**Kick-off: four-section motor control centre**

Plants that run our older line-ups want to add motor starters without replacing what they have. They need a floor-standing motor control centre, shipped as a block of four empty sections with power bus and cable space, into which they plug the starter units they already own. Plan on 500 blocks a year at a works cost below US$5,500.

It must match (mm):
- Section frames 508 wide, 381 deep, 2,286 high. The left end closes the line-up; the right end joins the next block.
- Three-phase bus centred 1,143 above the base, phases 165.1 apart, 312 behind the front. Splice kits clamp plates on both faces of copper pads 101.6 x 3.175, with 3/8-inch bolts 38.1 apart, at 50.8 and 82.55 from the block's end.
- Units in twelve steps of 165.1, up to 30 kg each. Their forks grip round conductors of 19.05, 101.6 apart, axes 290 behind the front. An earth fork takes a 4.76 blade, 44 left of the left conductor, and must touch first.
- A NEMA two-hole earth lug.

Targets:
- 600 V, 60 Hz; 1,200 A along the block, 300 A up and 300 A down in each section; at most 65 K rise at 40 °C.
- 42 kA short circuit.
- Live parts 25.4 mm apart through air and from earth, 50.8 mm over surfaces between phases.
- Indoor, NEMA type 1. With units out, a 12 mm test finger reaches nothing live.
- It stands against a wall: splicing and inspection from the front.
- At least 150 cm² of cable space beside the units, behind doors that open 95 degrees or more.
- Shipped upright, by fork truck or crane: at most 2.7 m high and 550 kg.

We build switchgear: sheet metal, busbars and moulded insulation. Our copper press flattens round conductors only at their ends, and our plating tanks take nothing longer than 1.5 m.

---

## What a 42 kA fault does to the layout

The brief fixes the conductors' places, so the fault forces follow. With a peak of 2.2 × 42 = 92 kA:

- Horizontal bars: 2e-7 × 92,000² / 0.1651 = 10.3 kN/m.
- Vertical conductors: 2e-7 × 92,000² / 0.1016 = 16.7 kN/m.

The insulation must therefore be a structure. The other loads are 300 N on a unit shelf and the block's weight on a crane.

## Main choices

| Question | Alternative | Why it loses | Taken |
|---|---|---|---|
| 1,200 A through a 3.175 mm pad | One bar, 323 mm² | 3.7 A/mm² over its whole length | Bar plus a like leaf behind it: 645 mm², 1.9 A/mm² |
| | 6.35 mm bar | Both ends must be milled down for the splice kit | |
| Vertical conductor | Solid rod | 12 × 127 mm² × 1.96 m is 27 kg more copper a block, against the cost aim | Tube, 3.175 wall: 158 mm², 1.9 A/mm² |
| Tube to bar | Two half tubes with flattened ends | 24 tubes instead of 12, and two ends to stack in each joint | Whole tube in a grooved copper spacer and cap |
| Section sides | Folded on a brake | Five bends × 4,000 plates is 20,000 strokes a year, each about 2 m long | Roll-formed plate |
| Unit shelves | One fixed at each step | Blocks taller units; 44 more shelves of about 1.7 kg would pass 550 kg | One movable pan a section |

## A tube that stays round where it crosses its bar

Bar face and tube axis are 22.2 mm apart, which leaves 12.7 mm behind the tube. A copper spacer fills it. It is soldered to the tube and lies flat on the bar; a grooved cap in front seats the washers. Together they embrace the tube against flattening by the two 3/8-inch bolts, and they bridge its bolt holes. The bolts' force still passes through the tube's side walls, 2 × 3.175 × 70 = 444 mm², so a safe torque has to be worked out. Only metal lies in the clamped stack. Carriage bolts sit in a square-holed steel clamp behind the bar, so the nuts are tightened from the front.

The left tube meets the top bar, the middle tube the middle bar, the right tube the bottom one.

## Insulation that takes the blow

One glass-polyester moulding a section has a channel for each tube and a recess for each bar. A bar has 0.5 mm of play between walls 256 mm long. The static fault load, 10.3 × 0.508 = 5.2 kN on 256 × 6.35 mm, is 3.2 MPa. Webs back the tube channels, and 8 mm of moulding lies between each tube and the bars it passes.

Three polycarbonate covers trap the tubes. Their stab slots are 11.5 mm wide, too narrow for the finger. Black flaps, each held shut by a nylon screw, cover the joint nuts, and separate covers guard the splice rooms.

## Shelves, cables and doors

A white ladder parts the units from the vertical wireway. A pan hooks into a rail on the left, lies on a ladder sill on the right and takes one screw. It fits at all twelve steps and ties the ladder to the rail.

The wireway is 116 × 168 mm, about 190 cm² after the door jamb. The door's hinge flange is only 11 mm deep. Its edge stops on the frame leaf at 107 degrees; a 16 mm flange, as on the free edge, would strike the door jamb, 14 mm behind the front, before the door was shut.

## Earth through painted steel

A copper bar of 50.8 × 6.35 mm runs along the top wireway on unpainted lands. Copper links join it to a vertical blade in each section, whose front edge stands 50 mm ahead of the tubes. The blades are copper: at 42 kA their 4.76 × 19 mm warm by 1.1 K a millisecond. Steel would warm eight times as fast, and a fault ahead of a unit's own protection could part the blade and leave the unit's case live. Serrated screw heads bite through paint elsewhere, and the doors are earthed through the bare bores of their hinges.

## Standing, shipping and lifting

Two base angles run through the feet of all eight side plates and take the floor anchors. For shipping they are screwed to 89 mm timbers, which admit forks and widen the stance to 610 mm. One angle along the top has two eyes and eight bolts, into short S355 angles welded to the side plates. I size each eye for 2,400 N.

Side plates are 2 mm. Going to 3 mm would add 8 × 0.9 m² × 1 mm × 7,850 kg/m³ = 57 kg, nearly all the margin.

## What 500 blocks a year asks of the main pieces

| Pieces | Material | Process | What it asks |
|---|---|---|---|
| Side plates | DC01, 2 mm | Punched in the coil, roll-formed | One section along the full height |
| Rails, pans, ladder, doors, back, top | DC01, 1.5 to 2.5 mm | Laser, bend | Reliefs at corners |
| Cover brackets; hinge leaves | DC01; DC01 and S355 | Stamped | 8,000 of each |
| Base angles | S235, 4 mm | Laser, bend | Slots in the side plates' feet |
| Lift angle; top angles | S235; S355 | Sawn, drilled | Stock sections |
| Bus support; braces | SMC; BMC | Compression moulding | Draft |
| Bus and splice covers | PC V0 | Injection moulding; centre covers tapped | 3 mm walls, ribs cored behind |
| Bars, leaves, tubes, earth blades | Copper ETP | Sawn and drilled from tinned stock | Too long for our tanks |
| Spacers, caps | Copper ETP | Sawn, milled, tinned | Plain groove |
| Latch studs | Zinc | Die casting | Square, riveted over the pawl |

Bought: serrated screws, carriage bolts, lockbolts, conical washers, weld nuts, disc springs for the latches, and nylon screws and rivets with O-rings for the flaps.

## Building order

1. Weld rails, angles, brackets and nuts to the side plates; paint.
2. Close each frame round its bus support, baffle and bottom tie. Join four frames and bolt them to the base angles on their timbers.
3. Join leaves to bars with lockbolts, slide the bars in from the end and lay them in their recesses. Only then tighten the supports' slotted fixings.
4. Solder spacers to tubes; fit tubes, caps and nuts.
5. Fit bus covers and screw their flaps shut; fit earth bars, their links with lockbolts, ladders and pans.
6. Close backs, tops and ends; fit the lift angle, doors and wireway covers.

## Check against the brief

| Target | Verdict |
|---|---|
| Frame 508 × 381 × 2,286 | Met. Screw heads stand 3.8 mm behind, latches 7.5 mm in front, end plates and heads 4 mm at each end |
| Left end closed, right end joins on | Left end met, with three plates. Right end not shown: its two shipping plates and its hole plugs come off, but the joint is still to be proven, as under front access |
| Bus position and splice pads | Met: 1,143 mm up, 165.1 apart, 312 behind the front; pads 101.6 × 3.175, holes 38.1 apart at 50.8 and 82.55 from the end |
| Unit steps, conductors, earth blade | Met for one unit a section (steps of 165.1 mm; tubes of 19.05, 101.6 apart, axes at 289.8; blade of 4.76, 43.8 to the left), except that the earth blade's lead, 50 mm if a unit's forks reach equally far, must still be measured on a unit from one of the plants. Each further unit gets its own pan and screw, ordered with the block and packed apart from it |
| 30 kg unit | To be tested; the pan's free rear corner should sag about 1.7 mm |
| NEMA earth lug | Met: 14.3 mm holes at 44.45 mm |
| 1,200 A and 300 A, 65 K | To be tested. The pads carry 3.7 A/mm² where splice plates don't cover them |
| 42 kA | Missed for the stands of the earth blades, as summed below. The rest is to be tested, bus support first: local peaks may reach 70 MPa, about the tensile strength of common SMC, so it must be thickened there before the test |
| 25.4 mm through air and to earth | Between phases met: bars are 165.1 − 101.6 = 63.5 mm apart, and moulding parts them from the tubes they pass. To earth not shown: bar ends are 30 mm from the end plate cold, an estimated 26.4 warm with all play taken up. The scatter of the sections' widths has to be reckoned in, and the bars shortened if it takes the rest |
| 50.8 mm over surfaces | Met: 101.6 − 44 = 57.6 mm between stab pockets |
| NEMA type 1 | To be tested, with units, their doors and the splice fitted |
| 12 mm finger | Met with flaps shut and the right end joined. Friction alone would let a hand open a flap, so each has a nylon screw that only a tool undoes; isolate first |
| Front access | Met for splices, tube joints and the earth lug. Missed for inspecting the leaves' ends and the earth links; as bolts couldn't be retightened there, swaged lockbolts hold them; whether these can stand in for inspection is a question to the buyer. Missed too for three fasteners in each section joint, which inside the block are made before it goes to the wall; between blocks the front screws must do alone, which has to be worked out |
| 150 cm² of cable space | Met: about 190 |
| Doors 95 degrees | Met: 107 |
| 2.7 m high | Met: 89 + 2,286 + 63.5 = 2,438.5 mm |
| 550 kg | Met by estimate: 431 kg nominal, but the pieces as sized add up to about 487. Missed for the crane: the lift allows only 2 × 2,400 / 9.81 = 489 kg, with no safety factor. Eyes, angles, bolts and welds have to be worked out for 550 kg, 550 × 9.81 / 2 = 2,698 N an eye under a spreader, times the safety factor for lifting gear. Until then only fork trucks lift the block, and only after a sum for the base angles on the forks. Weigh the first block before a crane lifts it |
| US$5,500 | Not costed, which is due before release; tubes and rolled sides serve it, the copper earth blades, the lockbolts and the work still open don't |

The vertical earth blades are meant not for 42 kA but for faults limited by a unit's own protection, whose let-through peak is yet to be set against the stands. Each lies 67 mm from the left tube, so the two push apart with 2e-7 × 92,000² / 0.067 = 25 kN/m. That is 25 × 0.33 = 8.3 kN on every polycarbonate stand and its one #10 screw, and the blade would bend between stands 330 mm apart. Closer and stronger stands have to be worked out, and with them the blade's heat until the feeder's breaker opens. The model that follows has neither these stands, nor the thickened bus support, nor lifting gear for 550 kg, nor a proven joint between blocks, and can't be released without them. Weak spots still open: with no pan near, a 200 N side push should move a ladder sill by 3 to 6 mm, so the ladder needs a further stay. The right splice cover comes out only after the inner wireway cover; we must ask the buyer if his fitters can work so.

design.py (build123d, millimetres) builds the pieces and their assembly, and ends with product, the parts list, where each made piece names the folder of its shop programs. Its other words: bodies: what moves as one, the first standing still; joins: how the copies of a body hold; joints: a tree, each at 0 in the pose drawn; holds_by: the pair that keeps a setting, or hand, or load; flexible: thin and springy; stops: copies that meet at the end of a range; order: each copy with the way it comes from, and how far; show: about six seconds of the product at work; stands: false if it is held, hung or bolted down; mounted: what a wall, door or bench holds; set: formed after fitting; carries: the load of its use; yearly: how many are made in a year; spec: the ratings, loads, sizes and flows of such a product; turn: leaves its place by turning; tools: tool points with their payload. Part 1 of 3:

FILE: design.py
"""Motor control centre: a shipping block of four empty sections, 600 V, 1200 A horizontal and 300 A vertical bus."""
from functools import cache
from math import acos, atan2, cos, degrees, hypot, radians, sin, tan

from build123d import *


# ---- Section: x from its left side, y from its front, z from its base
SECTIONS = 4
WIDTH, DEPTH, HEIGHT = 508, 381, 2286
LENGTH = SECTIONS * WIDTH
CENTRE, MID = WIDTH / 2, HEIGHT / 2
FRONT_MID = MID - 2.5  # middle of the doors and covers, which reach from the base to the top plate's hem
WIREWAY = 152.4  # height of the top and bottom wireways
PITCH, SPACES = 165.1, 12
SILL = 5  # from a unit step up to the edges that carry its pan
LEVELS = [WIREWAY + SILL + PITCH * k for k in range(SPACES)]  # where a pan can lie
ROWS = [WIREWAY + PITCH * (k + 0.5) for k in range(SPACES)]  # where a unit can plug in
SHEET, THIN = 2, 1.5
RELIEF, CORNER_GAP, PLAY = 3, 0.3, 0.5
EDGE = 9  # from a screw to the edge of its sheet
NO_10, QUARTER, THREE_EIGHTHS, HALF_INCH = 4.83, 6.35, 9.53, 12.7  # threads #10-32, 1/4-20, 3/8-16 and 1/2-13
PILOT_10, CLEAR_10 = 4.1, 5.5  # holes for #10-32 thread-cutting screws (type F); the pilot is the tap drill's size
CLEAR_14 = 7  # hole for 1/4-20
CLEAR_38 = 10.5  # hole for 3/8-16
PILOT_PLASTIC = 4.2  # 0.87 of the thread, so that glass polyester doesn't split
BARB_ROOM = 1  # a push rivet's barb passes freely through the outer piece

# ---- Timbers
TIMBER, TIMBER_LENGTH, TIMBER_EDGE = 89, 610, 4
TIMBER_X = (TIMBER / 2, LENGTH - TIMBER / 2)
LAG_PILOT, LAG_DEPTH = 6, 66

# ---- Side plates
SIDE_TOP = HEIGHT - THIN
SIDE_REAR = DEPTH - THIN
HEM, HEM_LEG = 3 * SHEET, 11.5
JAMB_Y, JAMB_WIDTH, JAMB_RETURN = 14, 20.5, 42
JAMB_END = 160  # the jamb stops this far from top and bottom
JAMB_FOOT, JAMB_SLIT_Y, JAMB_SLIT_HEIGHT = 148, 30, 5.5  # the left one runs on past the lowest pan, and its return is slit for each pan
BRACKET_REACH, BRACKET_LEG_Y, BRACKET_LEG_HEIGHT = 32, 38, 60  # its leg lies on the side plate, behind the hem and over the base angle
BRACKET_CORNER = 7  # what lies behind a bracket keeps so far from the side, clear of its bend
SEAT_Y = JAMB_Y + SHEET  # plane of the pans' lips, the straps and the unit support's flange
REAR_FLANGE = 25
TOP_ANGLE, TOP_ANGLE_T, TOP_ANGLE_LENGTH, TOP_ANGLE_Y = (30, 20), 5, 346, 195  # rolled angle
TOP_ANGLE_ROOT, TOP_ANGLE_ROOM = 4, 1.5  # its root radius, and the gap that the baffle leaves to flange, leg and root
FOOT_ANGLE, FOOT_ANGLE_LENGTH, FOOT_ANGLE_Y = (30, 21), 236, 197
WINDOW_Y, WINDOW_HEIGHT = (231, 361), 828
WIREWAY_Z = (77, HEIGHT - 77)  # middles of the horizontal wireways
OPENING_Y, OPENING_HEIGHT, OPENING_R = (40, 187), 106, 25
CLOSING_Y = (30, 205, 369)  # columns of the closing plates' screws
CLOSING_RISE, CLOSING_PITCH, CLOSING_R = 63, 210, 3
WIREWAY_CLOSING_HOLES = [(y, dz) for y in CLOSING_Y[:2] for dz in (-CLOSING_RISE, CLOSING_RISE)]
BUS_CLOSING_HOLES = [(y, CLOSING_PITCH * k) for y in CLOSING_Y[1:] for k in range(-2, 3)]
WIREWAY_CLOSING_SCREWS = [(y, z + dz) for z in WIREWAY_Z for y, dz in WIREWAY_CLOSING_HOLES]
BUS_CLOSING_SCREWS = [(y, MID + dz) for y, dz in BUS_CLOSING_HOLES]
JOIN_Y, JOIN_Z = 28, (53, 2190)  # these two joining screws pass through the cover brackets
OPEN_JOIN_HOLES = [(52, 762), (52, 1508), *[(356, z) for z in JOIN_Z]]
JOIN_HOLES = [*[(JOIN_Y, z) for z in JOIN_Z], *OPEN_JOIN_HOLES]
JOIN_BOLT_Y, JOIN_BOLT_DROP = 368.5, 86

# ---- Bus rails
RAIL_Y, RAIL_REAR_Y = 186, 279  # front faces of the two flanges
RAIL_FLANGE, RAIL_REAR_FLANGE, RAIL_LENGTH = 27, 44, 2238
RAIL_HOLE_X = 16
NOTCH_RISE, NOTCH_HEIGHT, NOTCH_DEPTH = 21, 17, 4
SLIT_HEIGHT, SLIT_MOUTH, SLIT_DEPTH, SLIT_HOLE_DROP = 3.5, 7.5, 14.5, 15  # the slits widen upward, so that a pan can tilt in them
HOOK_WIDTH, HOOK_HEIGHT = 4, 2.5  # stands in the mouth of each slit and in the slot of a pan, which it holds against a pull to the right

# ---- Base, back and top
ANGLE_T, ANGLE_HEIGHT, ANGLE_FOOT = 4, 40, 60
EDGE_SCREW_X, ANGLE_SCREW_Z, HEAD_ROOM = 17, 26, 16
BASE_HOLE = 9  # in the frames; it takes up the scatter of four sections' widths along the base angles
ANCHOR_SETBACK, ANCHOR_HOLE = 38, 11
ANGLE_Y = (SEAT_Y, SIDE_REAR - SHEET)
ANCHOR_Y = (ANGLE_Y[0] + ANCHOR_SETBACK, ANGLE_Y[1] - ANCHOR_SETBACK)
SKIN_WIDTH = WIDTH - 2 * PLAY
BACK_SCREW_PITCH = 430
BACK_SCREW_Z = [MID + BACK_SCREW_PITCH * (k - 2.5) for k in range(6)]
TOP_SCREW_X, TOP_SCREW_Y = 18, (34, 170, 356)
TOP_REAR_HOLES = [(CENTRE + dx, DEPTH - 15) for dx in (-90, 90)]
LIFT_Y, LIFT_LEG, LIFT_T, LIFT_BOLT_Y = 219, 63.5, 7.94, 242  # the bolts stand as near to the upright leg as a socket allows
LIFT_BOLT_X = 20.5  # the weld nut stands on the flat between the top angle's root and its toe, a flat toward each
LIFT_HOLE = 13  # takes up the scatter of four sections' widths
LIFT_EYE, LIFT_EYE_X, LIFT_EYE_Z = 32, (LIFT_LEG, LENGTH - LIFT_LEG), 34

# ---- Top pan, baffle, straps and wireway covers
TOP_PAN_Z, TOP_PAN_X, TOP_PAN_REAR = 2127, (3, 385.5), 257
LIP = 33  # height of the top pan's front lip
COVER_INSET, COVER_HEIGHT, COVER_SCREW_X = 8, 143, 22
COVER_RISE = FRONT_MID - PLAY - COVER_HEIGHT / 2
COVER_Z = (FRONT_MID - COVER_RISE, FRONT_MID + COVER_RISE)
COVER_SHOULDER, SHOULDER_SEAT, COVER_HOLE = 8, 6.5, 9.5  # the shoulder seats on the bracket, so that the screw can't dish the cover
SHOULDER_LENGTH = JAMB_Y - 0.5  # the last half millimetre springs the cover in with some 500 N, and the head's teeth earth it
LIP_SCREW_X, LIP_SCREW_RISE = 22, 60  # behind the covers
LIP_SCREW_Z = (COVER_Z[0] + LIP_SCREW_RISE, COVER_Z[1] - LIP_SCREW_RISE)
BAFFLE_Z = TOP_PAN_Z + SHEET
BAFFLE_WIDTH, BAFFLE_FOOT = 494, 24
BAFFLE_HEIGHT = SIDE_TOP - TOP_ANGLE_T - TOP_ANGLE_ROOM - BAFFLE_Z
BAFFLE_SCREW_Z = (WIREWAY_Z[1] - 45, WIREWAY_Z[1] + 45)
BAFFLE_FOOT_HOLES = [(40, 170), (345, 170)]
TIE_HEIGHT, TIE_FLANGE, TIE_SCREW_Z = 26, 22, 137
STRAP_HEIGHT, STRAP_TONGUE, STRAP_END, STRAP_SCREW_Y = 44, 23, 500, 34

# ---- Unit support and the back of the vertical wireway
LADDER_X, LADDER_FLANGE_X, LADDER_REAR_X = 388, 413, 412
LADDER_LENGTH, LADDER_EAR_Y = 2041, 46
LADDER_WINDOW_Y, LADDER_WINDOW_HEIGHT, LADDER_WINDOW_R = (28, 118), 134, 3
SILL_NOTCH_Y, SILL_NOTCH_DEPTH = (35, 40), 7
LADDER_SLOT = (5, 6, 50)  # across the corner: into the flange, into the web, high
LADDER_HOLES = [(27, -7), (30, -23), (40, -23), (150, 40), (150, 105)]  # y, and height over each level
DRIVER_ROOM = 20  # round the screws of the right splice cover
LADDER_TAB, LADDER_TAB_Y = 24, (LADDER_EAR_Y + RELIEF, 130)
LADDER_TAB_HOLES = [(LADDER_X - 15, y) for y in (62, 117)]
INNER_Y = RAIL_Y - SHEET
INNER_X, INNER_Z = (393, 498), (162, TOP_PAN_Z - RELIEF)
INNER_SCREWS = [(WIDTH - RAIL_HOLE_X, ROWS[k]) for k in (0, 2, 3, 9, 10, 11)]
ACCESSORY_X, ACCESSORY_Z, ACCESSORY_SECTIONS = (452, 492), (MID - 394, MID + 394), (2, 3)  # these sections have screws in the inner holes
STAY_LEVELS, STAY_DROP = (2, 5, 6, 7, 10), 20  # further screws stay the unit support behind these rungs
LADDER_SCREWS = [(403, z) for z in sorted([*ACCESSORY_Z, *[LEVELS[k] - STAY_DROP for k in STAY_LEVELS]])]
KNOCKOUT, KNOCKOUT_R, KNOCKOUT_RISE = (22, 20), 3, 0.5  # for network sockets; they stand a little proud of the inner cover
KNOCKOUTS = [(429, z) for z in (294, 489, 683, 850, 1161, 1587, 1681, 1776)]
SOCKET_SCREW = (13, 15)  # from the middle of a knockout
INNER_HOLES = [*[(472, z) for z in (215, 388, 424, 488, ROWS[2])], *[(x, ROWS[k]) for x in (432, 472) for k in (9, 11)],
               *[(x + SOCKET_SCREW[0], z + SOCKET_SCREW[1]) for x, z in KNOCKOUTS],
               *[(x, z) for x in ACCESSORY_X for z in ACCESSORY_Z]]  # for cable ties, sockets and terminal rails
INNER_PORT, INNER_PORT_AT = 8, (472, 532)

# ---- Unit pan
PAN_T = 2.5  # its rear right corner overhangs the sill
PAN_X, PAN_REAR, PAN_DROP, PAN_LIP = (14, LADDER_X - PLAY), 224, 31, 19
PAN_LIP_END = (50, 19)  # the front lip's corners are cut off, so that the tilted pan passes over the bottom cover
PAN_FLANGE_Y, PAN_FLANGE_DROP = (59, 85), 18  # lies on a rung and takes the pan's screw
PAN_TAB_X, PAN_TAB_Y = 394, (43, 113)  # a tab on each side of that flange lies on a window's sill
PAN_TILT, PAN_SHIFT = 17, 8  # raised so far at its right side, a pan is off its hook; moved so far to the right, it pulls out
PAN_HOLES = [(95, 100, 17), (365, 100, 17), (69, 68, 5), (306, 160, 5)]
# lanced-up guides: x of the root and of the window's far edge, y of the window from and to, y where the root starts, height
PAN_GUIDES = [(23, 50, 56, 162, 86, 16), (346, 324, 126, 198, 129, 12)]  # the right window passes the brake's die
FLARE_ANGLE, FLARE_LENGTH, FLARE_CHAMFER = 20, 24, 5  # the left guide's nose turns out behind the jamb and leads a unit in
PAN_LATCH_SLOTS, PAN_LATCH_Y = [(235, 273), (343, 375)], 27
PAN_SCREW_Y, PAN_SCREW_DROP, PAN_SCREW_HOLE = 72, 10, 6  # every rung has the hole for the screw that holds and earths a pan

# ---- Wireway door, drawn shut
DOOR_X, DOOR_HEIGHT = (407, WIDTH - COVER_INSET), 1989
DOOR_MID = sum(DOOR_X) / 2
DOOR_END_FLANGE, DOOR_HINGE_FLANGE, DOOR_BEND = 13, 11, 3
DOOR_OPEN = 104
PIN_D, PIN_HEAD, PIN_HEAD_HEIGHT, PIN_POINT = 4, 6.5, 1.6, 0.6
KNUCKLE_BORE, KNUCKLE, CURL = 4.2, 26, 295
HINGE_Y = THIN + SHEET + KNUCKLE_BORE / 2
HINGE_X = DOOR_X[1] - HINGE_Y - 0.1
HINGE_STEPS = [210 + PITCH * k for k in range(SPACES)]  # where two knuckles can meet, on wireway doors and unit doors
HINGE_Z = [HINGE_STEPS[k] for k in (0, 4, 7, 11)]
DOOR_LEAF, FRAME_LEAF_T, LEAF_CHAMFER, HINGE_SCREW_Y = 22, 1.6, 7, 31
HEEL_X, HEEL_Y = DOOR_X[1] - HINGE_X, DOOR_HINGE_FLANGE - HINGE_Y  # the flange's edge, which stops on the frame leaves
DOOR_STOP = degrees(acos((WIDTH - JAMB_WIDTH - HINGE_X) / hypot(HEEL_X, HEEL_Y)) - atan2(HEEL_Y, HEEL_X))
LATCH_INSET = 22  # from the door's free edge and from its ends
LATCH_X, LATCH_RISE = DOOR_X[0] + LATCH_INSET, DOOR_HEIGHT / 2 - LATCH_INSET
# height, where the released pawl points, turn that locks
LATCHES = [(FRONT_MID - LATCH_RISE, 0, -90), (FRONT_MID, -90, -90), (FRONT_MID + LATCH_RISE, 0, 90)]
STUD_D, STUD_PLAY, STUD_HEAD, STUD_HEAD_HEIGHT, STUD_SLOT = 9.5, 0.3, 14.5, 7.5, (2, 3.5)
STUD_SQUARE, SQUARE_R, SQUARE_PLAY = 6, 1.2, 0.1
PEEN_D, PEEN_HEIGHT, PEEN_R = 9, 1.5, 1.2  # the square's end, as riveted over the pawl
STUD_HEAD_DRAFT, STUD_DRAFT, STUD_HEAD_R, STUD_ROOT_R = 3, 0.9, 1, 0.5
STOP_R, STOP_ANGLE, STOP_LUGS = 6.3, 40, (0, 180)  # the stud's stop lugs
STOP_HEIGHT = THIN - 0.3  # they end inside the thinnest door, so that the spring never touches them
GRIP = SEAT_Y + SHEET
PAWL_WIDTH, PAWL_CRANK, PAWL_FLAT = 14, 10.5, 18  # the crank's outer face and the end of the flat toe, from the stud's axis
PAWL_BEND, PAWL_TIP, PAWL_TIP_R, PAWL_RAMP = 1.5, 4, 3.2, 25
SPRING_OUTER, SPRING_BORE, SPRING_T, SPRING_FREE = 20, 10.2, 0.5, 1.15  # DIN 2093 C 20
SPRING_FITTED = 0.8  # some 220 N, so that only a screwdriver turns the stud
PAWL_SEAT = THIN + SPRING_FITTED
NAMEPLATE, NAMEPLATE_T, NAMEPLATE_Z = (84, 52), 0.8, 1207
NAMEPLATE_RIVETS, RIVET_D, RIVET_HOLE, RIVET_HEAD = (-36, 36), 3, 3.1, 4.1
LABEL_T, LABEL_R = 0.2, 2
LABELS = {"instruction": (76, 117, 450, 1603), "warning": (52, 75, 444, 1363), "rating": (76, 26, 450, 1288)}  # width, height, x, z
RATED_DOORS = (2, 3)  # the doors that carry the rating label

# ---- Power bus: x and height from the section's middle
PHASE_PITCH = 101.6
COLUMNS = [PHASE_PITCH * k for k in (-1, 0, 1)]
BETWEEN = (-PHASE_PITCH / 2, PHASE_PITCH / 2)
CROSSINGS = [(PHASE_PITCH * k, -PITCH * k) for k in (-1, 0, 1)]  # L1 top left to L3 bottom right
# bars and tubes are longer than the plating bath, and are cut from tinned stock
BAR_WIDTH, BAR_T, BAR_Y = 101.6, 3.175, 312  # 4 x 1/8 in
BAR_SETBACK = 30  # warm and at the end of its play, a bar keeps the inch of air that 600 V asks to a closing plate
BUS_BACK = BAR_Y + 2 * BAR_T  # between its splice pads each bar is doubled by a leaf, for 1200 A
BOLT_SPAN = 38.1
BOLT_RISE = (-BOLT_SPAN / 2, BOLT_SPAN / 2)
SPLICE_HOLE, SPLICE_HOLE_X = 11.1, (50.8, 82.55)  # four-hole splice pad for 3/8-16 bus clamps, from either end of the block
LEAF_SETBACK, LEAF_EDGE = 107.95, 16  # 4-1/4 in; two bolts tie each end of a leaf to its bar
TUBE_D, TUBE_WALL, TUBE_LENGTH = 19.05, 3.175, 1960  # 3/4 x 1/8 in
SPACER, SPACER_T, CAP_T = (31.75, 70), 12.7, 3.175  # thicknesses under the groove; from 1-1/4 x 3/4 and 1-1/4 x 3/8 in bar
GROOVE_D, GROOVE_DEPTH = TUBE_D + 0.05, 6.35  # spacer and cap embrace the tube, so that the bolts can't flatten it
TUBE_Y, JOINT_Y = BAR_Y - SPACER_T - TUBE_D / 2, BAR_Y - SPACER_T - TUBE_D - CAP_T
CLAMP, CLAMP_T, CLAMP_R, CLAMP_SQUARE = (32, 72), 6, 4, 10
WASHER_D, WASHER_T = 23, 2.5  # DIN 6796

# ---- Bus support: depths from its face
SUPPORT_Y, SUPPORT_WALL, SUPPORT_HALF = 265, 4, 146
SUPPORT_LENGTH = SPACES * PITCH + 40  # it reaches on behind both pans
DRAFT, RIB_DRAFT, PIN_DRAFT = 1.5, 1, 0.6
SHUT_OFF = 4  # draft where the halves of a mould slide onto each other
CHANNEL_DEPTH = TUBE_Y + TUBE_D / 2 - SUPPORT_Y
CHANNEL, CHANNEL_FLOOR, CHANNEL_R = (21.2, TUBE_LENGTH + 12), 8, 3.5
STAB_POCKET, JOINT_POCKET, JOINT_WINDOW = (44, 52), (36, PITCH), (36, 76)
SEAT_DEPTH = BAR_Y - SUPPORT_Y
COMB_T, COMB_LENGTH = 7, 3.5 * PITCH  # two rear ribs, on which the horizontal bars lie
RECESS = BAR_WIDTH + 0.5  # between two walls that take a short circuit's 10 kN/m on the bar's edges
RECESS_LEAD, RECESS_LEAD_ANGLE = 4.5, 20  # the walls' tops lead the bar in
WEB_T, WEB_DEPTH, WEB_RISE, WEB_HALF = 4.8, 45, 45, 128  # rear webs round the channels take a short circuit's 17 kN/m on the tubes
BOSS_D, BOSS_DEPTH, BOSS_FLOOR = 11.5, 15, 2.4
RIVET_ROOM = 8  # behind a flap's rivet
WING_DEPTH = RAIL_REAR_Y - SUPPORT_Y - SUPPORT_WALL
WING = [(147, 28), (162, 28), (180, 18), (194, 18), (208, WING_DEPTH), (232, WING_DEPTH)]  # x and depth of its face
WING_START, WING_BLEND = WINDOW_HEIGHT / 2, 12
WING_RIBS, WING_RIB_T, WING_SCREW_X, WING_BOSS, WING_HOLE, WING_PROUD = (472, 687, 962), 3, 220, 14, 6.5, 10
WING_SLOTS = (8.5, 9.5)  # inner and outer: each support finds its height on the bars before its screws are tightened
WING_DAM = WING_START + 4  # a low rib that laps the splice cover's end wall

# ---- Bus braces: along both edges of the support, between its wings
BRACE_X, BRACE_HALF, BRACE_FLANGE_X = (142.6, 147), WING_START - 1, 129.5
BRACE_ROOT = 1  # radius on both sides of the flange, as large as the bosses and the screws' heads allow
BRACE_SCREW_X, BRACE_SCREW_RISE = 136, [PITCH * k for k in (-2, -0.5, 0.5, 2)]
TOOTH_RISE, TOOTH_BASE, TOOTH_HEIGHT = [PITCH * k for k in (-1.5, -0.5, 0.5, 1.5)], 26, 12
HORN_LENGTH, HORN_TIP, HORN_HEIGHT = 45, 4, 13  # at both ends
LUG_T, LUG_WIDTH, LUG_TIP, LUG_GUSSET = 10, 26, 172, 3
SPIGOT_D, SPIGOT_BORE, SPIGOT_HEIGHT = 17, 12, 8  # on each lug, inside the splice cover's boss
SPIGOT_SPREAD = 0.5  # outward from the screws, so that the loose cover hangs on the upper spigot

# ---- Bus covers: heights from their back
BUS_COVER_HALF, BUS_COVER_LENGTH, SEAM = SUPPORT_HALF, 4 * PITCH, 1.5  # the seams let the covers grow as they warm
WALL, FACE, FLANK, BLEND = 3, 7, 8, 0.8  # floor of the pockets, top of the ribs, slope of their sides, and radius at root and crest
FIELD, BAND, CROSS_RIB, CROSS_RIB_RISE = 129, 18, 2.4, 30.5
COLUMN_LAND, STAB_LAND, CAP_SEAT = 16, 12, 10
STAB_SLOT, STAB_SLOT_X = (11.5, 38), 12.75  # keeps out the 12 mm test finger of IEC 60529
COVER_ROWS = [PITCH * (k - 1.5) for k in range(4)]
BAND_CORE, BORDER_CORE, STAB_CORE, COVER_BOSS = 14, (132, 143), (7.6, 46), 10.5  # the ribs are hollow behind
DAM_X = 24  # a wall across each hollow band on both sides of a tube shuts its channel off from the others
SPINE_WIDTH, SPINE_WALL, SPINE_ENDS = COLUMN_LAND, 2, (35.6, 75)  # ends from the middle of a row
SPINE_PLAY = 0.15  # lets the tube slide as it warms
SPINE_DEPTH = TUBE_Y - TUBE_D / 2 - SPINE_PLAY - SUPPORT_Y
SPINE_CELLS = 5  # in the long spine that an end cover has in place of each access window
FLUTE_LENGTH, FLUTE_SHORT, FLUTE_R, FLUTE_X = 112, 94, 7.4, 6  # lengths between the centres of their round ends
SIGHT, SIGHT_X = (16, 22), 135.5  # windows for shutter mechanisms
STAND_X, STAND_T, STAND_TOP, STAND_FOOT, STAND_GUSSET = 143, 3.3, 33.5, 12, 2.5  # stands for the vertical ground bars
STAND_RISE = (-PITCH, PITCH)
BORDER_X = (FIELD + BUS_COVER_HALF) / 2
SEAM_HOLE, SEAM_HOLE_X = 6, (-BORDER_X, *BETWEEN, BORDER_X)
BUS_COVER_SCREWS = [(x, y) for x in BETWEEN for y in (-PITCH, PITCH)]
BUS_COVER_RISE = (-BUS_COVER_LENGTH, 0, BUS_COVER_LENGTH)
FACE_Y = SUPPORT_Y - FACE
ACCESS, ACCESS_RIM, ACCESS_WALL = (34, 74), 4.5, 2.6

# ---- Joint covers
FLAP, FLAP_T, FLAP_R, FLAP_EAR, FLAP_GUSSET, FLAP_HOLE = (49, 88), 1.5, 4, (29.5, 37.5), (15, 20), 5
FLAP_EAR_R = FLAP[1] / 2 - FLAP_EAR[1]
FLAP_Y = FACE_Y - ACCESS_RIM
PIP_D, PIP_SETBACK = 4, 10  # stops the flap, shut and open
RING_BORE, RING_CORD, RING_FITTED = 6, 2, 1.6  # squeezed under the rivet's head, it holds the open flap by friction
FLAP_LOCK = (FLAP_EAR[0], -20)  # a second ear takes the screw that holds the flap shut, clear of the next flap's swing
FLAP_SIDES = (1, 1, -1)  # the side of each flap's ears
FLAP_RIVETS = [(x + side * FLAP_EAR[0], y + FLAP_EAR[1]) for (x, y), side in zip(CROSSINGS, FLAP_SIDES)]
FLAP_LOCKS = [(x + side * FLAP_LOCK[0], y + FLAP_LOCK[1]) for (x, y), side in zip(CROSSINGS, FLAP_SIDES)]

# ---- Splice covers: x from the section's side, depths from their face
SPLICE_Y, SPLICE_X, SPLICE_LENGTH = 227, (12, 106), WINDOW_HEIGHT - 4
SPLICE_FOOT = SUPPORT_Y + BOSS_DEPTH - SPLICE_Y  # where it stands on the brace's lugs
SPLICE_SKIRT, SPLICE_DEPTH, SPLICE_R = 18, SPLICE_FOOT - 1, 1.5
SPLICE_SHOULDER, SPLICE_RIM = 95, 4  # between them the side slants, and leaves room for a ground stab's jaw
SPLICE_RIB, SPLICE_RIB_FOOT, SPLICE_RIB_RISE = 2.4, 6, (PITCH / 2, 330, 409)
SPLICE_BOSS, SPLICE_WELL, SPLICE_CORE, SPLICE_SEAT = 23, 18, 18.6, 28
SPLICE_POST = 10  # takes the screw's force from the seat to the lug
SPLICE_SCREW_X, SPLICE_SCREW_RISE = 92, TOOTH_RISE[::3]
DARK_SPLICE_COVERS = (2, 4)  # counted from the left, the first being 0

# ---- Ground bus
GROUND_WIDTH, GROUND_T, GROUND_SETBACK, GROUND_Y, GROUND_Z = 50.8, 6.35, 6, RAIL_Y - SHEET, WIREWAY_Z[1]  # on the baffles of the top wireway
# every terminal has a thread in the bar or a weld nut on the baffle, so that it is made from the front
NEMA_HOLE, NEMA_PITCH, NEMA_X = 14.3, 44.45, 345  # NEMA two-hole pad for the incoming earth lug
NEMA_HOLE_X = [NEMA_X + way * NEMA_PITCH / 2 for way in (-1, 1)]
LOAD_EARTH_X = [165 + 25 * k for k in range(6)]  # tapped 1/4-20
GROUND_SPLICE_X = SPLICE_HOLE_X  # from either end of the block, as on the power bars
GROUND_SPLICES = [*GROUND_SPLICE_X, *[LENGTH - x for x in GROUND_SPLICE_X]]
RAIL_BONDS = [WIDTH * s + way * RAIL_HOLE_X for s in range(1, SECTIONS) for way in (-1, 1)]  # the ends stay clear for the splice bars
GROUND_FIXING, TIP_ROOM = 12.5, 10  # they take up the scatter of four sections' widths
LINK_T, LINK_WIDTH, LINK_EDGE, LINK_BOLT_X = 3, 44, 11, 140
LINK_BOLT_RISE = [way * (LINK_WIDTH / 2 - LINK_EDGE) for way in (-1, 1)]
LINK_WASHER_D, LINK_WASHER_BORE, LINK_WASHER_T = 17, 7.4, 1.75  # DIN 6796
BLADE_T, BLADE_WIDTH, BLADE_Y, BLADE_Z = 4.76, 19, 239.5, (WIREWAY + 3, GROUND_Z + LINK_WIDTH / 2)
BLADE_X = CENTRE - STAND_X - BLADE_T
BLADE_SCREW_RISE = [rise + y for rise in BUS_COVER_RISE for y in STAND_RISE]

UP = (Align.CENTER, Align.CENTER, Align.MIN)
DOWN = (Align.CENTER, Align.CENTER, Align.MAX)


# ======== Sketches that many pieces use

def both(x):
    """A distance from either side of a section."""
    return x, WIDTH - x


def at_x(x):
    """Sketch plane (y, z) that extrudes to the right."""
    return Plane.YZ.offset(x)


def at_y(y):
    """Sketch plane (x, z) that extrudes to the front."""
    return Plane.XZ.offset(-y)


def at_z(z):
    """Sketch plane (x, y) that extrudes upward."""
    return Plane.XY.offset(z)


def circles(plane, d, places):
    with BuildSketch(plane) as sketch:
        with Locations(*places):
            Circle(d / 2)
    return sketch.sketch


def rectangles(plane, size, places=((0, 0),), r=0):
    with BuildSketch(plane) as sketch:
        with Locations(*places):
            RectangleRounded(*size, r) if r else Rectangle(*size)
    return sketch.sketch


def spans(plane, *boxes, r=0):
    """Rectangles given by their edges: u0, u1, v0, v1."""
    with BuildSketch(plane) as sketch:
        for u0, u1, v0, v1 in boxes:
            size = abs(u1 - u0), abs(v1 - v0)
            with Locations(((u0 + u1) / 2, (v0 + v1) / 2)):
                RectangleRounded(*size, r) if r else Rectangle(*size)
    return sketch.sketch


def outline(plane, points):
    with BuildSketch(plane) as sketch:
        with BuildLine():
            Polyline(*points, close=True)
        make_face()
    return sketch.sketch


def sector(plane, r, start, end, centre=(0, 0)):
    with BuildSketch(plane) as sketch:
        with BuildLine():
            arc = CenterArc(centre, r, start, end - start)
            Polyline(arc @ 1, centre, arc @ 0)
        make_face()
    return sketch.sketch


def folded(plane, t, points, radii=None):
    """Section of a bent sheet whose middle runs through the points; inside radii are one thickness unless given."""
    points = [Vector(*p) for p in points]
    ways = [(b - a).normalized() for a, b in zip(points, points[1:])]
    lefts = [Vector(-way.Y, way.X) for way in ways]
    with BuildSketch(plane) as sketch:
        with BuildLine():
            for side in (-t / 2, t / 2):
                last = points[0] + lefts[0] * side
                for k, r in enumerate(radii or [t] * (len(points) - 2)):
                    half = acos(ways[k].dot(ways[k + 1])) / 2
                    setback = (r + t / 2) * tan(half)
                    start = points[k + 1] - ways[k] * setback + lefts[k] * side
                    crown = points[k + 1] + (ways[k + 1] - ways[k]).normalized() * setback * tan(half / 2)
                    if (start - last).length > 1e-6:
                        Line(last, start)
                    last = points[k + 1] + ways[k + 1] * setback + lefts[k + 1] * side
                    ThreePointArc(start, crown + (lefts[k] + lefts[k + 1]).normalized() * side, last)
                Line(last, points[-1] + lefts[-1] * side)
            for k in (0, -1):
                Line(points[k] - lefts[k] * t / 2, points[k] + lefts[k] * t / 2)
        make_face()
    return sketch.sketch


def cut(sketch, depth, taper=0):
    extrude(sketch, amount=depth, taper=taper, mode=Mode.SUBTRACT)


def moulded_room(sketch, depth, blend=BLEND, draft=DRAFT):
    """What a core leaves free in a moulding: drafted, and blended round its floor."""
    with BuildPart() as room:
        extrude(sketch, amount=depth, taper=draft)
        fillet(room.edges().group_by(Axis.Z)[-1 if depth > 0 else 0], blend)
    return room.part


# ======== Frame

def side_plate(jamb_foot):
    """A rolled section: hemmed front edge, recessed jamb with its return, and rear flange."""
    t, m = SHEET, SHEET / 2
    with BuildPart() as plate:
        jamb = [(HEM - m, JAMB_Y + m), (JAMB_WIDTH - m, JAMB_Y + m), (JAMB_WIDTH - m, JAMB_RETURN)]
        section = [(REAR_FLANGE, SIDE_REAR - m), (m, SIDE_REAR - m), (m, m), (HEM - m, m), *jamb]
        extrude(folded(at_z(0), t, section, [t, m, m, t, t]), amount=SIDE_TOP, dir=(0, 0, 1))
        cut(spans(at_x(HEM - t), (HEM_LEG, JAMB_RETURN, 0, jamb_foot), (HEM_LEG, JAMB_RETURN, HEIGHT - JAMB_END, HEIGHT)), JAMB_WIDTH)
        # bus window and wireway openings
        cut(spans(at_x(0), (*WINDOW_Y, MID - WINDOW_HEIGHT / 2, MID + WINDOW_HEIGHT / 2)), t)
        with BuildSketch(at_x(0)) as openings:
            with Locations(*[(sum(OPENING_Y) / 2, z) for z in WIREWAY_Z]):
                Rectangle(OPENING_Y[1] - OPENING_Y[0], OPENING_HEIGHT)
            fillet(openings.vertices().group_by(Axis.X)[0], OPENING_R)
        extrude(amount=t, mode=Mode.SUBTRACT)
        # closing plates and the joint to the next section
        cut(circles(at_x(0), PILOT_10, [*WIREWAY_CLOSING_SCREWS, *BUS_CLOSING_SCREWS, (JOIN_BOLT_Y, MID + JOIN_BOLT_DROP)]), t)
        cut(circles(at_x(0), CLEAR_14, [*JOIN_HOLES, (JOIN_BOLT_Y, MID - JOIN_BOLT_DROP)]), t)
        # the base angles run through its foot, the rear one along the flange
        room, toe, top = ANGLE_T + PLAY, ANGLE_FOOT + PLAY, ANGLE_HEIGHT + PLAY
        slot = [(-PLAY, 0), (toe, 0), (toe, room), (room + ANGLE_T, room), (room, room + ANGLE_T), (room, top), (-PLAY, top)]
        for face, way in zip(ANGLE_Y, (1, -1)):
            extrude(outline(at_x(0), [(face + way * y, z) for y, z in slot]), amount=t, dir=(1, 0, 0), mode=Mode.SUBTRACT)
        cut(spans(at_x(0), (ANGLE_Y[1] - room, SIDE_REAR, 0, top)), 2 * t + PLAY)
        # hinges, rear base angle and back plate
        cut(circles(at_x(JAMB_WIDTH - t), PILOT_10, [(HINGE_SCREW_Y, z - KNUCKLE / 2) for z in HINGE_STEPS]), t)
        cut(circles(at_y(SIDE_REAR), BASE_HOLE, [(EDGE_SCREW_X, ANGLE_SCREW_Z)]), t)
        cut(circles(at_y(SIDE_REAR), PILOT_10, [(EDGE_SCREW_X, z) for z in BACK_SCREW_Z]), t)
    return plate.part


def make_left_side_plate():
    with BuildPart() as plate:
        add(side_plate(JAMB_FOOT))
        cut(spans(at_x(JAMB_WIDTH - SHEET), *[(JAMB_SLIT_Y, JAMB_RETURN, z, z + JAMB_SLIT_HEIGHT) for z in LEVELS]), SHEET)
    return plate.part


def make_right_side_plate():
    with BuildPart() as plate:
        add(side_plate(JAMB_END))
        mirror(about=Plane.YZ, mode=Mode.REPLACE)
    return plate.part


def doubled(middle, *places):
    """Places along an angle or bracket, mirrored about its middle so that it serves either side."""
    return [way * (place - middle) for place in places for way in (-1, 1)]


def make_cover_bracket():
    """Pinned to a joining hole and spot-welded to the side plate; takes the screws of the cover, the base angle and a pan or strap."""
    t, m = SHEET, SHEET / 2
    with BuildPart() as bracket:
        angle = [(t + m, BRACKET_LEG_Y), (t + m, JAMB_Y + m), (BRACKET_REACH, JAMB_Y + m)]
        extrude(folded(at_z(0), t, angle), amount=BRACKET_LEG_HEIGHT / 2, both=True)
        extrude(spans(at_y(SEAT_Y), (BRACKET_CORNER, BRACKET_REACH, -COVER_HEIGHT / 2, COVER_HEIGHT / 2), r=t), amount=t)
        cut(circles(at_x(t), CLEAR_14, [(JOIN_Y, z) for z in doubled(COVER_Z[0], JOIN_Z[0])]), t)
        angle_screws = [(EDGE_SCREW_X, way * (ANGLE_SCREW_Z - COVER_Z[0])) for way in (-1, 1)]
        cut(circles(at_y(SEAT_Y), BASE_HOLE, angle_screws), t)
        cut(circles(at_y(SEAT_Y), SHOULDER_SEAT, [(COVER_SCREW_X, 0)]), t)
        cut(circles(at_y(SEAT_Y), CLEAR_10, [(LIP_SCREW_X, way * LIP_SCREW_RISE) for way in (-1, 1)]), t)
    return bracket.part


TOP_ANGLE_THREADS = [(TOP_SCREW_X - SHEET, y) for y in doubled(TOP_ANGLE_Y, *TOP_SCREW_Y[:2])]
TOP_ANGLE_BOLTS = [(LIFT_BOLT_X - SHEET, y) for y in doubled(TOP_ANGLE_Y, LIFT_BOLT_Y)]
TOP_ANGLE_TIPS = [(y, SIDE_TOP - WIREWAY_Z[1] - CLOSING_RISE) for y in doubled(TOP_ANGLE_Y, *CLOSING_Y[:2])]


def make_top_angle():  # without the rolled section's root radius
    """Drawn upside down. Welded along the top of a side plate, it takes the top plate's screws, and the block hangs on its weld nut."""
    (flange, leg), t = TOP_ANGLE, TOP_ANGLE_T
    with BuildPart() as angle:
        extrude(spans(at_y(0), (0, flange, 0, t), (0, t, 0, leg)), amount=TOP_ANGLE_LENGTH / 2, both=True)
        cut(circles(at_z(0), NO_10, TOP_ANGLE_THREADS), t)  # tapped
        cut(circles(at_z(0), CLEAR_38, TOP_ANGLE_BOLTS), t)
        cut(circles(at_x(0), CLEAR_14, TOP_ANGLE_TIPS), t)  # room for the tips of a closing plate's screws
    return angle.part


def make_bottom_support_angle():
    """Welded along the foot of a side plate, between the base angles; the section stands on it."""
    (flange, leg), t, m = FOOT_ANGLE, SHEET, SHEET / 2
    with BuildPart() as angle:
        extrude(folded(at_y(0), t, [(t + m, leg), (t + m, m), (t + flange, m)]), amount=FOOT_ANGLE_LENGTH / 2, both=True)
        cut(circles(at_x(t), CLEAR_14, [(y, WIREWAY_Z[0] - CLOSING_RISE) for y in doubled(FOOT_ANGLE_Y, CLOSING_Y[1])]), t)
    return angle.part


def make_bus_rail():
    """Channel inside each side plate, about its mid-height: pans hook into its front flange, the bus support lies on its rear one."""
    t, m = SHEET, SHEET / 2
    with BuildPart() as rail:
        channel = [(RAIL_FLANGE, RAIL_Y + m), (t + m, RAIL_Y + m), (t + m, RAIL_REAR_Y + m), (RAIL_REAR_FLANGE, RAIL_REAR_Y + m)]
        extrude(folded(at_z(0), t, channel), amount=RAIL_LENGTH / 2, both=True)
        cut(spans(at_x(0), (WINDOW_Y[0], DEPTH, -WINDOW_HEIGHT / 2, WINDOW_HEIGHT / 2)), RAIL_REAR_FLANGE)
        flange = at_y(RAIL_Y + t)
        cut(rectangles(flange, (2 * NOTCH_DEPTH, NOTCH_HEIGHT), [(RAIL_FLANGE, z - MID + NOTCH_RISE) for z in ROWS]), t)
        with BuildSketch(flange):
            with Locations(*[(RAIL_FLANGE, z - MID) for z in LEVELS]):
                Polygon((-SLIT_DEPTH, 0), (0, 0), (0, SLIT_MOUTH), (-SLIT_DEPTH, SLIT_HEIGHT), align=None)
                Rectangle(HOOK_WIDTH, HOOK_HEIGHT, align=(Align.MAX, Align.MIN), mode=Mode.SUBTRACT)
        extrude(amount=t, mode=Mode.SUBTRACT)
        ends = [way * (z - MID) for z in (*BAFFLE_SCREW_Z, TIE_SCREW_Z) for way in (-1, 1)]
        steps = [z - MID for z in ROWS] + [z - MID - SLIT_HOLE_DROP for z in LEVELS[1:]]
        cut(circles(flange, PILOT_10, [(RAIL_HOLE_X, z) for z in ends + steps]), t)
        cut(circles(flange, CLEAR_38, [(RAIL_HOLE_X, z - MID) for z in WIREWAY_Z]), t)
        cut(circles(at_y(RAIL_REAR_Y + t), PILOT_10, [(CENTRE - WING_SCREW_X, way * z) for z in WING_RIBS for way in (-1, 1)]), t)
        cut(circles(at_x(t), CLEAR_14, [(y, z - MID) for y, z in WIREWAY_CLOSING_SCREWS + BUS_CLOSING_SCREWS]), t)
    return rail.part


def make_base_angle():
    """Runs the length of the block, through the feet of all side plates; each section is bolted to it, and it is anchored to the floor."""
    t, m = ANGLE_T, ANGLE_T / 2
    sides = [WIDTH * s - LENGTH / 2 for s in range(SECTIONS)]
    with BuildPart() as angle:
        extrude(folded(at_x(0), t, [(m, ANGLE_HEIGHT), (m, m), (ANGLE_FOOT, m)]), amount=LENGTH / 2 - PLAY, both=True)
        cut(circles(at_y(t), CLEAR_14, [(side + x, ANGLE_SCREW_Z) for side in sides for x in both(EDGE_SCREW_X)]), t)
        cut(circles(at_z(0), ANCHOR_HOLE, [(side + x, ANCHOR_SETBACK) for side in sides for x in both(TIMBER / 2)]), t)
    return angle.part


def make_back_plate():
    """Origin at the foot of its inner face, in the middle; its top flange carries the top plate."""
    t, m = THIN, THIN / 2
    half, start = CENTRE - SHEET - TOP_ANGLE[0] - RELIEF, SIDE_TOP - 3 * THIN
    with BuildPart() as plate:
        extrude(spans(at_y(t), (-SKIN_WIDTH / 2, SKIN_WIDTH / 2, 0, SIDE_TOP)), amount=t)
        cut(spans(at_y(t), (-half - RELIEF, half + RELIEF, start, SIDE_TOP)), t)
        extrude(folded(at_x(0), t, [(m, start), (m, SIDE_TOP - m), (t - REAR_FLANGE, SIDE_TOP - m)]), amount=half, both=True)
        cut(circles(at_y(t), CLEAR_10, [(x - CENTRE, z) for x in both(EDGE_SCREW_X) for z in BACK_SCREW_Z]), t)
        cut(circles(at_y(t), HEAD_ROOM, [(x - CENTRE, ANGLE_SCREW_Z) for x in both(EDGE_SCREW_X)]), t)
        cut(circles(at_z(SIDE_TOP - t), CLEAR_10, [(x - CENTRE, y - SIDE_REAR) for x, y in TOP_REAR_HOLES]), t)
    return plate.part


TOP_SCREWS = [(x, y) for x in both(TOP_SCREW_X) for y in TOP_SCREW_Y] + TOP_REAR_HOLES
LIFT_BOLTS = [(x, LIFT_BOLT_Y) for x in both(LIFT_BOLT_X)]


def make_top_plate():
    """Hemmed in front, between the hems of the side plates."""
    t, m = THIN, THIN / 2
    notch = 3 * t
    with BuildPart() as plate:
        extrude(spans(at_z(0), (PLAY, WIDTH - PLAY, notch, DEPTH)), amount=t)
        hem = [(notch, m), (m, m), (m, m - 2 * t), (HEM_LEG, m - 2 * t)]
        extrude(folded(at_x(CENTRE), t, hem, [m, m]), amount=CENTRE - HEM - PLAY, both=True)
        cut(circles(at_z(0), CLEAR_10, TOP_SCREWS), t)
        cut(circles(at_z(0), CLEAR_38, LIFT_BOLTS), t)
    return plate.part


def make_lift_angle():  # without the rolled section's root radius
    leg, t = LIFT_LEG, LIFT_T
    with BuildPart() as angle:
        extrude(outline(at_x(0), [(0, 0), (leg, 0), (leg, t), (t, t), (t, leg), (0, leg)]), amount=LENGTH)
        cut(circles(at_z(0), LIFT_HOLE, [(WIDTH * s + x, y - LIFT_Y) for s in range(SECTIONS) for x, y in LIFT_BOLTS]), t)
        cut(circles(at_y(t), LIFT_EYE, [(x, LIFT_EYE_Z) for x in LIFT_EYE_X]), t)
    return angle.part


def closing_plate(holes):
    ys, zs = zip(*holes)
    size = (max(ys) - min(ys) + 2 * EDGE, max(zs) - min(zs) + 2 * EDGE)
    with BuildPart() as plate:
        extrude(rectangles(at_x(0), size, [((min(ys) + max(ys)) / 2, 0)], CLOSING_R), amount=SHEET)
        cut(circles(at_x(0), CLEAR_10, holes), SHEET)
    return plate.part


def make_wireway_closing_plate():
    return closing_plate(WIREWAY_CLOSING_HOLES)


def make_bus_closing_plate():  # closes the left end, while the right one stands open for the splice
    return closing_plate(BUS_CLOSING_HOLES)


def make_timber():
    with BuildPart() as timber:
        extrude(rectangles(at_y(0), (TIMBER, TIMBER), r=TIMBER_EDGE), amount=TIMBER_LENGTH / 2, both=True)
        cut(circles(at_z(TIMBER / 2), LAG_PILOT, [(0, y - DEPTH / 2) for y in ANCHOR_Y]), -LAG_DEPTH)
    return timber.part


# ======== Wireways and unit space

def make_top_pan():
    """Ceiling of the unit space, back to the bus cover; notched for the bracket, the rail and the vertical ground bar."""
    t, m = SHEET, SHEET / 2
    x0, x1 = TOP_PAN_X
    with BuildPart() as pan:
        extrude(folded(at_x(x0), t, [(SEAT_Y + m, LIP), (SEAT_Y + m, m), (TOP_PAN_REAR, m)]), amount=x1 - x0)
        rail = (0, RAIL_FLANGE + 2 * PLAY, RAIL_Y - RELIEF, TOP_PAN_REAR)
        blade = (BLADE_X - RELIEF, BLADE_X + BLADE_T + RELIEF, BLADE_Y - BLADE_WIDTH / 2 - RELIEF, TOP_PAN_REAR)
        bracket = (0, BRACKET_CORNER, 0, SEAT_Y + 2 * t + RELIEF)
        cut(spans(at_z(0), bracket, rail, blade), LIP)
        cut(circles(at_z(0), PILOT_10, BAFFLE_FOOT_HOLES + LADDER_TAB_HOLES), t)
        cut(circles(at_y(SEAT_Y + t), PILOT_10, [(LIP_SCREW_X, LIP_SCREW_Z[1] - TOP_PAN_Z)]), t)
    return pan.part


BAFFLE_SCREWS = [(x, z) for x in both(RAIL_HOLE_X) for z in BAFFLE_SCREW_Z]

def make_wireway_baffle():
    """Rear wall of the top wireway; its foot carries the top pan. The ground bus lies on bare lands of it, as it does on the rails."""
    t, m, bus = SHEET, SHEET / 2, GROUND_Z - BAFFLE_Z
    bonds = [x for edge in (RAIL_HOLE_X, *GROUND_SPLICE_X) for x in both(edge)]
    with BuildPart() as baffle:
        extrude(folded(at_x(0), t, [(-BAFFLE_FOOT, m), (-m, m), (-m, BAFFLE_HEIGHT)]), amount=BAFFLE_WIDTH / 2, both=True)
        # its top corners are notched round the legs and roots of the top angles
        notch = 2 * (TOP_ANGLE_T + TOP_ANGLE_ROOT + TOP_ANGLE_ROOM), 2 * (TOP_ANGLE[1] + TOP_ANGLE_ROOM)
        cut(rectangles(at_y(0), notch, [(x - CENTRE, SIDE_TOP - BAFFLE_Z) for x in both(SHEET)], r=t), t)
        cut(circles(at_y(0), CLEAR_10, [(x - CENTRE, z - BAFFLE_Z) for x, z in BAFFLE_SCREWS]), t)
        cut(circles(at_z(0), CLEAR_10, [(x - CENTRE, y - RAIL_Y) for x, y in BAFFLE_FOOT_HOLES]), t)
        for d, places in ((CLEAR_38, bonds), (NEMA_HOLE, NEMA_HOLE_X), (TIP_ROOM, LOAD_EARTH_X)):
            cut(circles(at_y(0), d, [(x - CENTRE, bus) for x in places]), t)
        link = (BLADE_X - CENTRE, LINK_BOLT_X + LINK_EDGE + RELIEF - CENTRE, bus - LINK_WIDTH / 2 - t, bus + LINK_WIDTH / 2 + t)
        cut(spans(at_y(0), link, r=t), t)
    return baffle.part


def make_bottom_tie():
    """Joins the feet of the two rails; the unit support stands on its flange, at z = 0."""
    t, m = SHEET, SHEET / 2
    with BuildPart() as tie:
        extrude(folded(at_x(0), t, [(-TIE_FLANGE, -m), (-m, -m), (-m, -TIE_HEIGHT)]), amount=BAFFLE_WIDTH / 2, both=True)
        cut(circles(at_y(0), CLEAR_10, [(x - CENTRE, TIE_SCREW_Z - WIREWAY) for x in both(RAIL_HOLE_X)]), t)
    return tie.part


def make_unit_support():
    """The white ladder between unit space and wireway; x = 0 is the face toward the units."""
    t, m = SHEET, SHEET / 2
    front, rear = LADDER_FLANGE_X - LADDER_X, LADDER_REAR_X - LADDER_X
    strap_room, web_top = STRAP_TONGUE / 2 + 2 * PLAY, BAFFLE_Z - 2 * t
    with BuildPart() as support:
        channel = [(front, SEAT_Y + m), (m, SEAT_Y + m), (m, RAIL_Y + m), (rear, RAIL_Y + m)]
        extrude(folded(at_z(FRONT_MID), t, channel), amount=LADDER_LENGTH / 2, both=True)
        # the ends of the front flange make room for the straps
        ends = ((0, LIP_SCREW_Z[0] + strap_room), (LIP_SCREW_Z[1] - strap_room, HEIGHT))
        cut(spans(at_x(0), *[(0, SEAT_Y + 3 * t, *zs) for zs in ends]), front)
        cut(spans(at_x(0), (LADDER_EAR_Y, DEPTH, web_top, HEIGHT), (RAIL_Y - TIE_FLANGE - 2 * RELIEF, DEPTH, 0, WIREWAY)), rear)
        tab = [(m, web_top), (m, BAFFLE_Z + m), (-LADDER_TAB, BAFFLE_Z + m)]
        extrude(folded(at_y(LADDER_TAB_Y[1]), t, tab), amount=LADDER_TAB_Y[1] - LADDER_TAB_Y[0])
        # wire windows, whose sills carry the pans, and the slots in which unit doors latch
        cut(spans(at_x(0), *[(*LADDER_WINDOW_Y, z, z + LADDER_WINDOW_HEIGHT) for z in LEVELS], r=LADDER_WINDOW_R), t)
        cut(spans(at_x(0), *[(*SILL_NOTCH_Y, z - SILL_NOTCH_DEPTH, z) for z in LEVELS]), t)
        cut(rectangles(at_x(0), (2 * LADDER_SLOT[1], LADDER_SLOT[2]), [(SEAT_Y, z) for z in ROWS]), LADDER_SLOT[0])
        cut(circles(at_x(0), PILOT_10, [(y, z + dz) for z in LEVELS for y, dz in LADDER_HOLES if z + dz > WIREWAY]), t)
        cut(circles(at_x(0), CLEAR_10, [(STRAP_SCREW_Y, z) for z in LIP_SCREW_Z]), t)
        cut(circles(at_x(0), PAN_SCREW_HOLE, [(PAN_SCREW_Y, z - PAN_SCREW_DROP) for z in LEVELS]), t)
        drivers = [(WIDTH - SPLICE_SCREW_X - LADDER_X, MID + z) for z in SPLICE_SCREW_RISE]
        cut(rectangles(at_y(RAIL_Y + t), (DRIVER_ROOM, DRIVER_ROOM), drivers, RELIEF), t)
        cut(circles(at_y(RAIL_Y + t), PILOT_10, [(x - LADDER_X, z) for x, z in LADDER_SCREWS]), t)
        cut(circles(at_z(BAFFLE_Z), CLEAR_10, [(x - LADDER_X, y) for x, y in LADDER_TAB_HOLES]), t)
    return support.part


def make_inner_wireway_cover():
    with BuildPart() as cover:
        extrude(spans(at_y(0), (*INNER_X, *INNER_Z)), amount=SHEET)
        cut(circles(at_y(0), CLEAR_10, INNER_SCREWS + LADDER_SCREWS), SHEET)
        cut(circles(at_y(0), PILOT_10, INNER_HOLES), SHEET)
        cut(circles(at_y(0), INNER_PORT, [INNER_PORT_AT]), SHEET)
        extrude(rectangles(at_y(-SHEET), KNOCKOUT, KNOCKOUTS, KNOCKOUT_R), amount=KNOCKOUT_RISE)
        cut(rectangles(at_y(0), KNOCKOUT, KNOCKOUTS, KNOCKOUT_R), KNOCKOUT_RISE)
    return cover.part


def guide_flare():
    """The free nose of the pan's left guide."""
    t, (root, _, _, _, start, height) = PAN_T, PAN_GUIDES[0]
    x, y = root + 1.5 * t, start - RELIEF
    tip = (x - FLARE_LENGTH * sin(radians(FLARE_ANGLE)), y - FLARE_LENGTH * cos(radians(FLARE_ANGLE)))
    with BuildPart() as flare:
        extrude(folded(at_z(3 * t), t, [(x, start), (x, y), tip]), amount=height - 3 * t, dir=(0, 0, 1))
        chamfer(flare.edges().group_by(Axis.Z)[-1].sort_by(Axis.Y)[0], FLARE_CHAMFER)
    return flare.part


def make_unit_pan():
    """The shelf that a unit slides on; z = 0 is its underside. Hooked into the rail and screwed to a rung, it also stays the unit support."""
    t, m = PAN_T, PAN_T / 2
    (x0, x1), (y0, y1), (run, rise) = PAN_X, PAN_FLANGE_Y, PAN_LIP_END
    jamb, bend = JAMB_WIDTH + 3 * PLAY, LADDER_X - 2 * t
    with BuildPart() as pan:
        extrude(folded(at_x(x0), t, [(SEAT_Y + m, -PAN_DROP), (SEAT_Y + m, m), (PAN_REAR - m, m), (PAN_REAR - m, PAN_LIP)]), amount=x1 - x0)
        # the right edge: the tabs, and between them the flange with the bare thread by which the pan is earthed
        extrude(spans(at_z(0), (bend, PAN_TAB_X, *PAN_TAB_Y), r=t), amount=t)
        fillet([edge for edge in pan.edges(Select.NEW).filter_by(Axis.Z) if abs(edge.center().X - x1) < PLAY], t)
        cut(spans(at_z(0), (bend, PAN_TAB_X, y0 - RELIEF, y1 + RELIEF)), t)
        cut(circles(at_z(0), RELIEF, [(bend, y0 - RELIEF / 2), (bend, y1 + RELIEF / 2)]), t)
        extrude(folded(at_y(y1), t, [(bend, m), (LADDER_X - m, m), (LADDER_X - m, -PAN_FLANGE_DROP)]), amount=y1 - y0, dir=(0, -1, 0))
        cut(circles(at_x(LADDER_X - t), NO_10, [(PAN_SCREW_Y, -PAN_SCREW_DROP)]), t)
        # the left edge: a notch for the jamb, the slot for the rail's hook, and a notch that lets the rear lip pass the rail
        slot = (RAIL_FLANGE - HOOK_WIDTH - 2 * PLAY, RAIL_FLANGE + 2 * PLAY, RAIL_Y - 2 * PLAY, RAIL_Y + SHEET + 2 * PLAY)
        corners = (0, jamb, 0, JAMB_SLIT_Y + 2 * PLAY), (0, RAIL_FLANGE + 2 * PLAY, PAN_REAR - 2 * t - RELIEF, PAN_REAR)
        cut(spans(at_z(-PAN_DROP), slot, *corners), PAN_DROP + PAN_LIP)
        for end, way in ((jamb, 1), (x1, -1)):
            corner = outline(at_y(SEAT_Y), [(end, rise - PAN_DROP), (end, -PAN_DROP), (end + way * run, -PAN_DROP)])
            extrude(corner, amount=t, dir=(0, 1, 0), mode=Mode.SUBTRACT)
        # the tabs, slots and holes that guide and latch a unit
        for root, edge, near, far, start, height in PAN_GUIDES:
            x = root + (t + m if edge > root else -t - m)
            cut(spans(at_z(0), (root, edge, near, far)), t)
            extrude(folded(at_y(start), t, [(root, m), (x, m), (x, height)]), amount=far - RELIEF - start, dir=(0, 1, 0))
        add(guide_flare())
        cut(spans(at_z(-1.5 * t), *[(*xs, 0, PAN_LATCH_Y) for xs in PAN_LATCH_SLOTS]), 2.5 * t)
        for x, y, d in PAN_HOLES:
            cut(circles(at_z(0), d, [(x, y)]), t)
    return pan.part
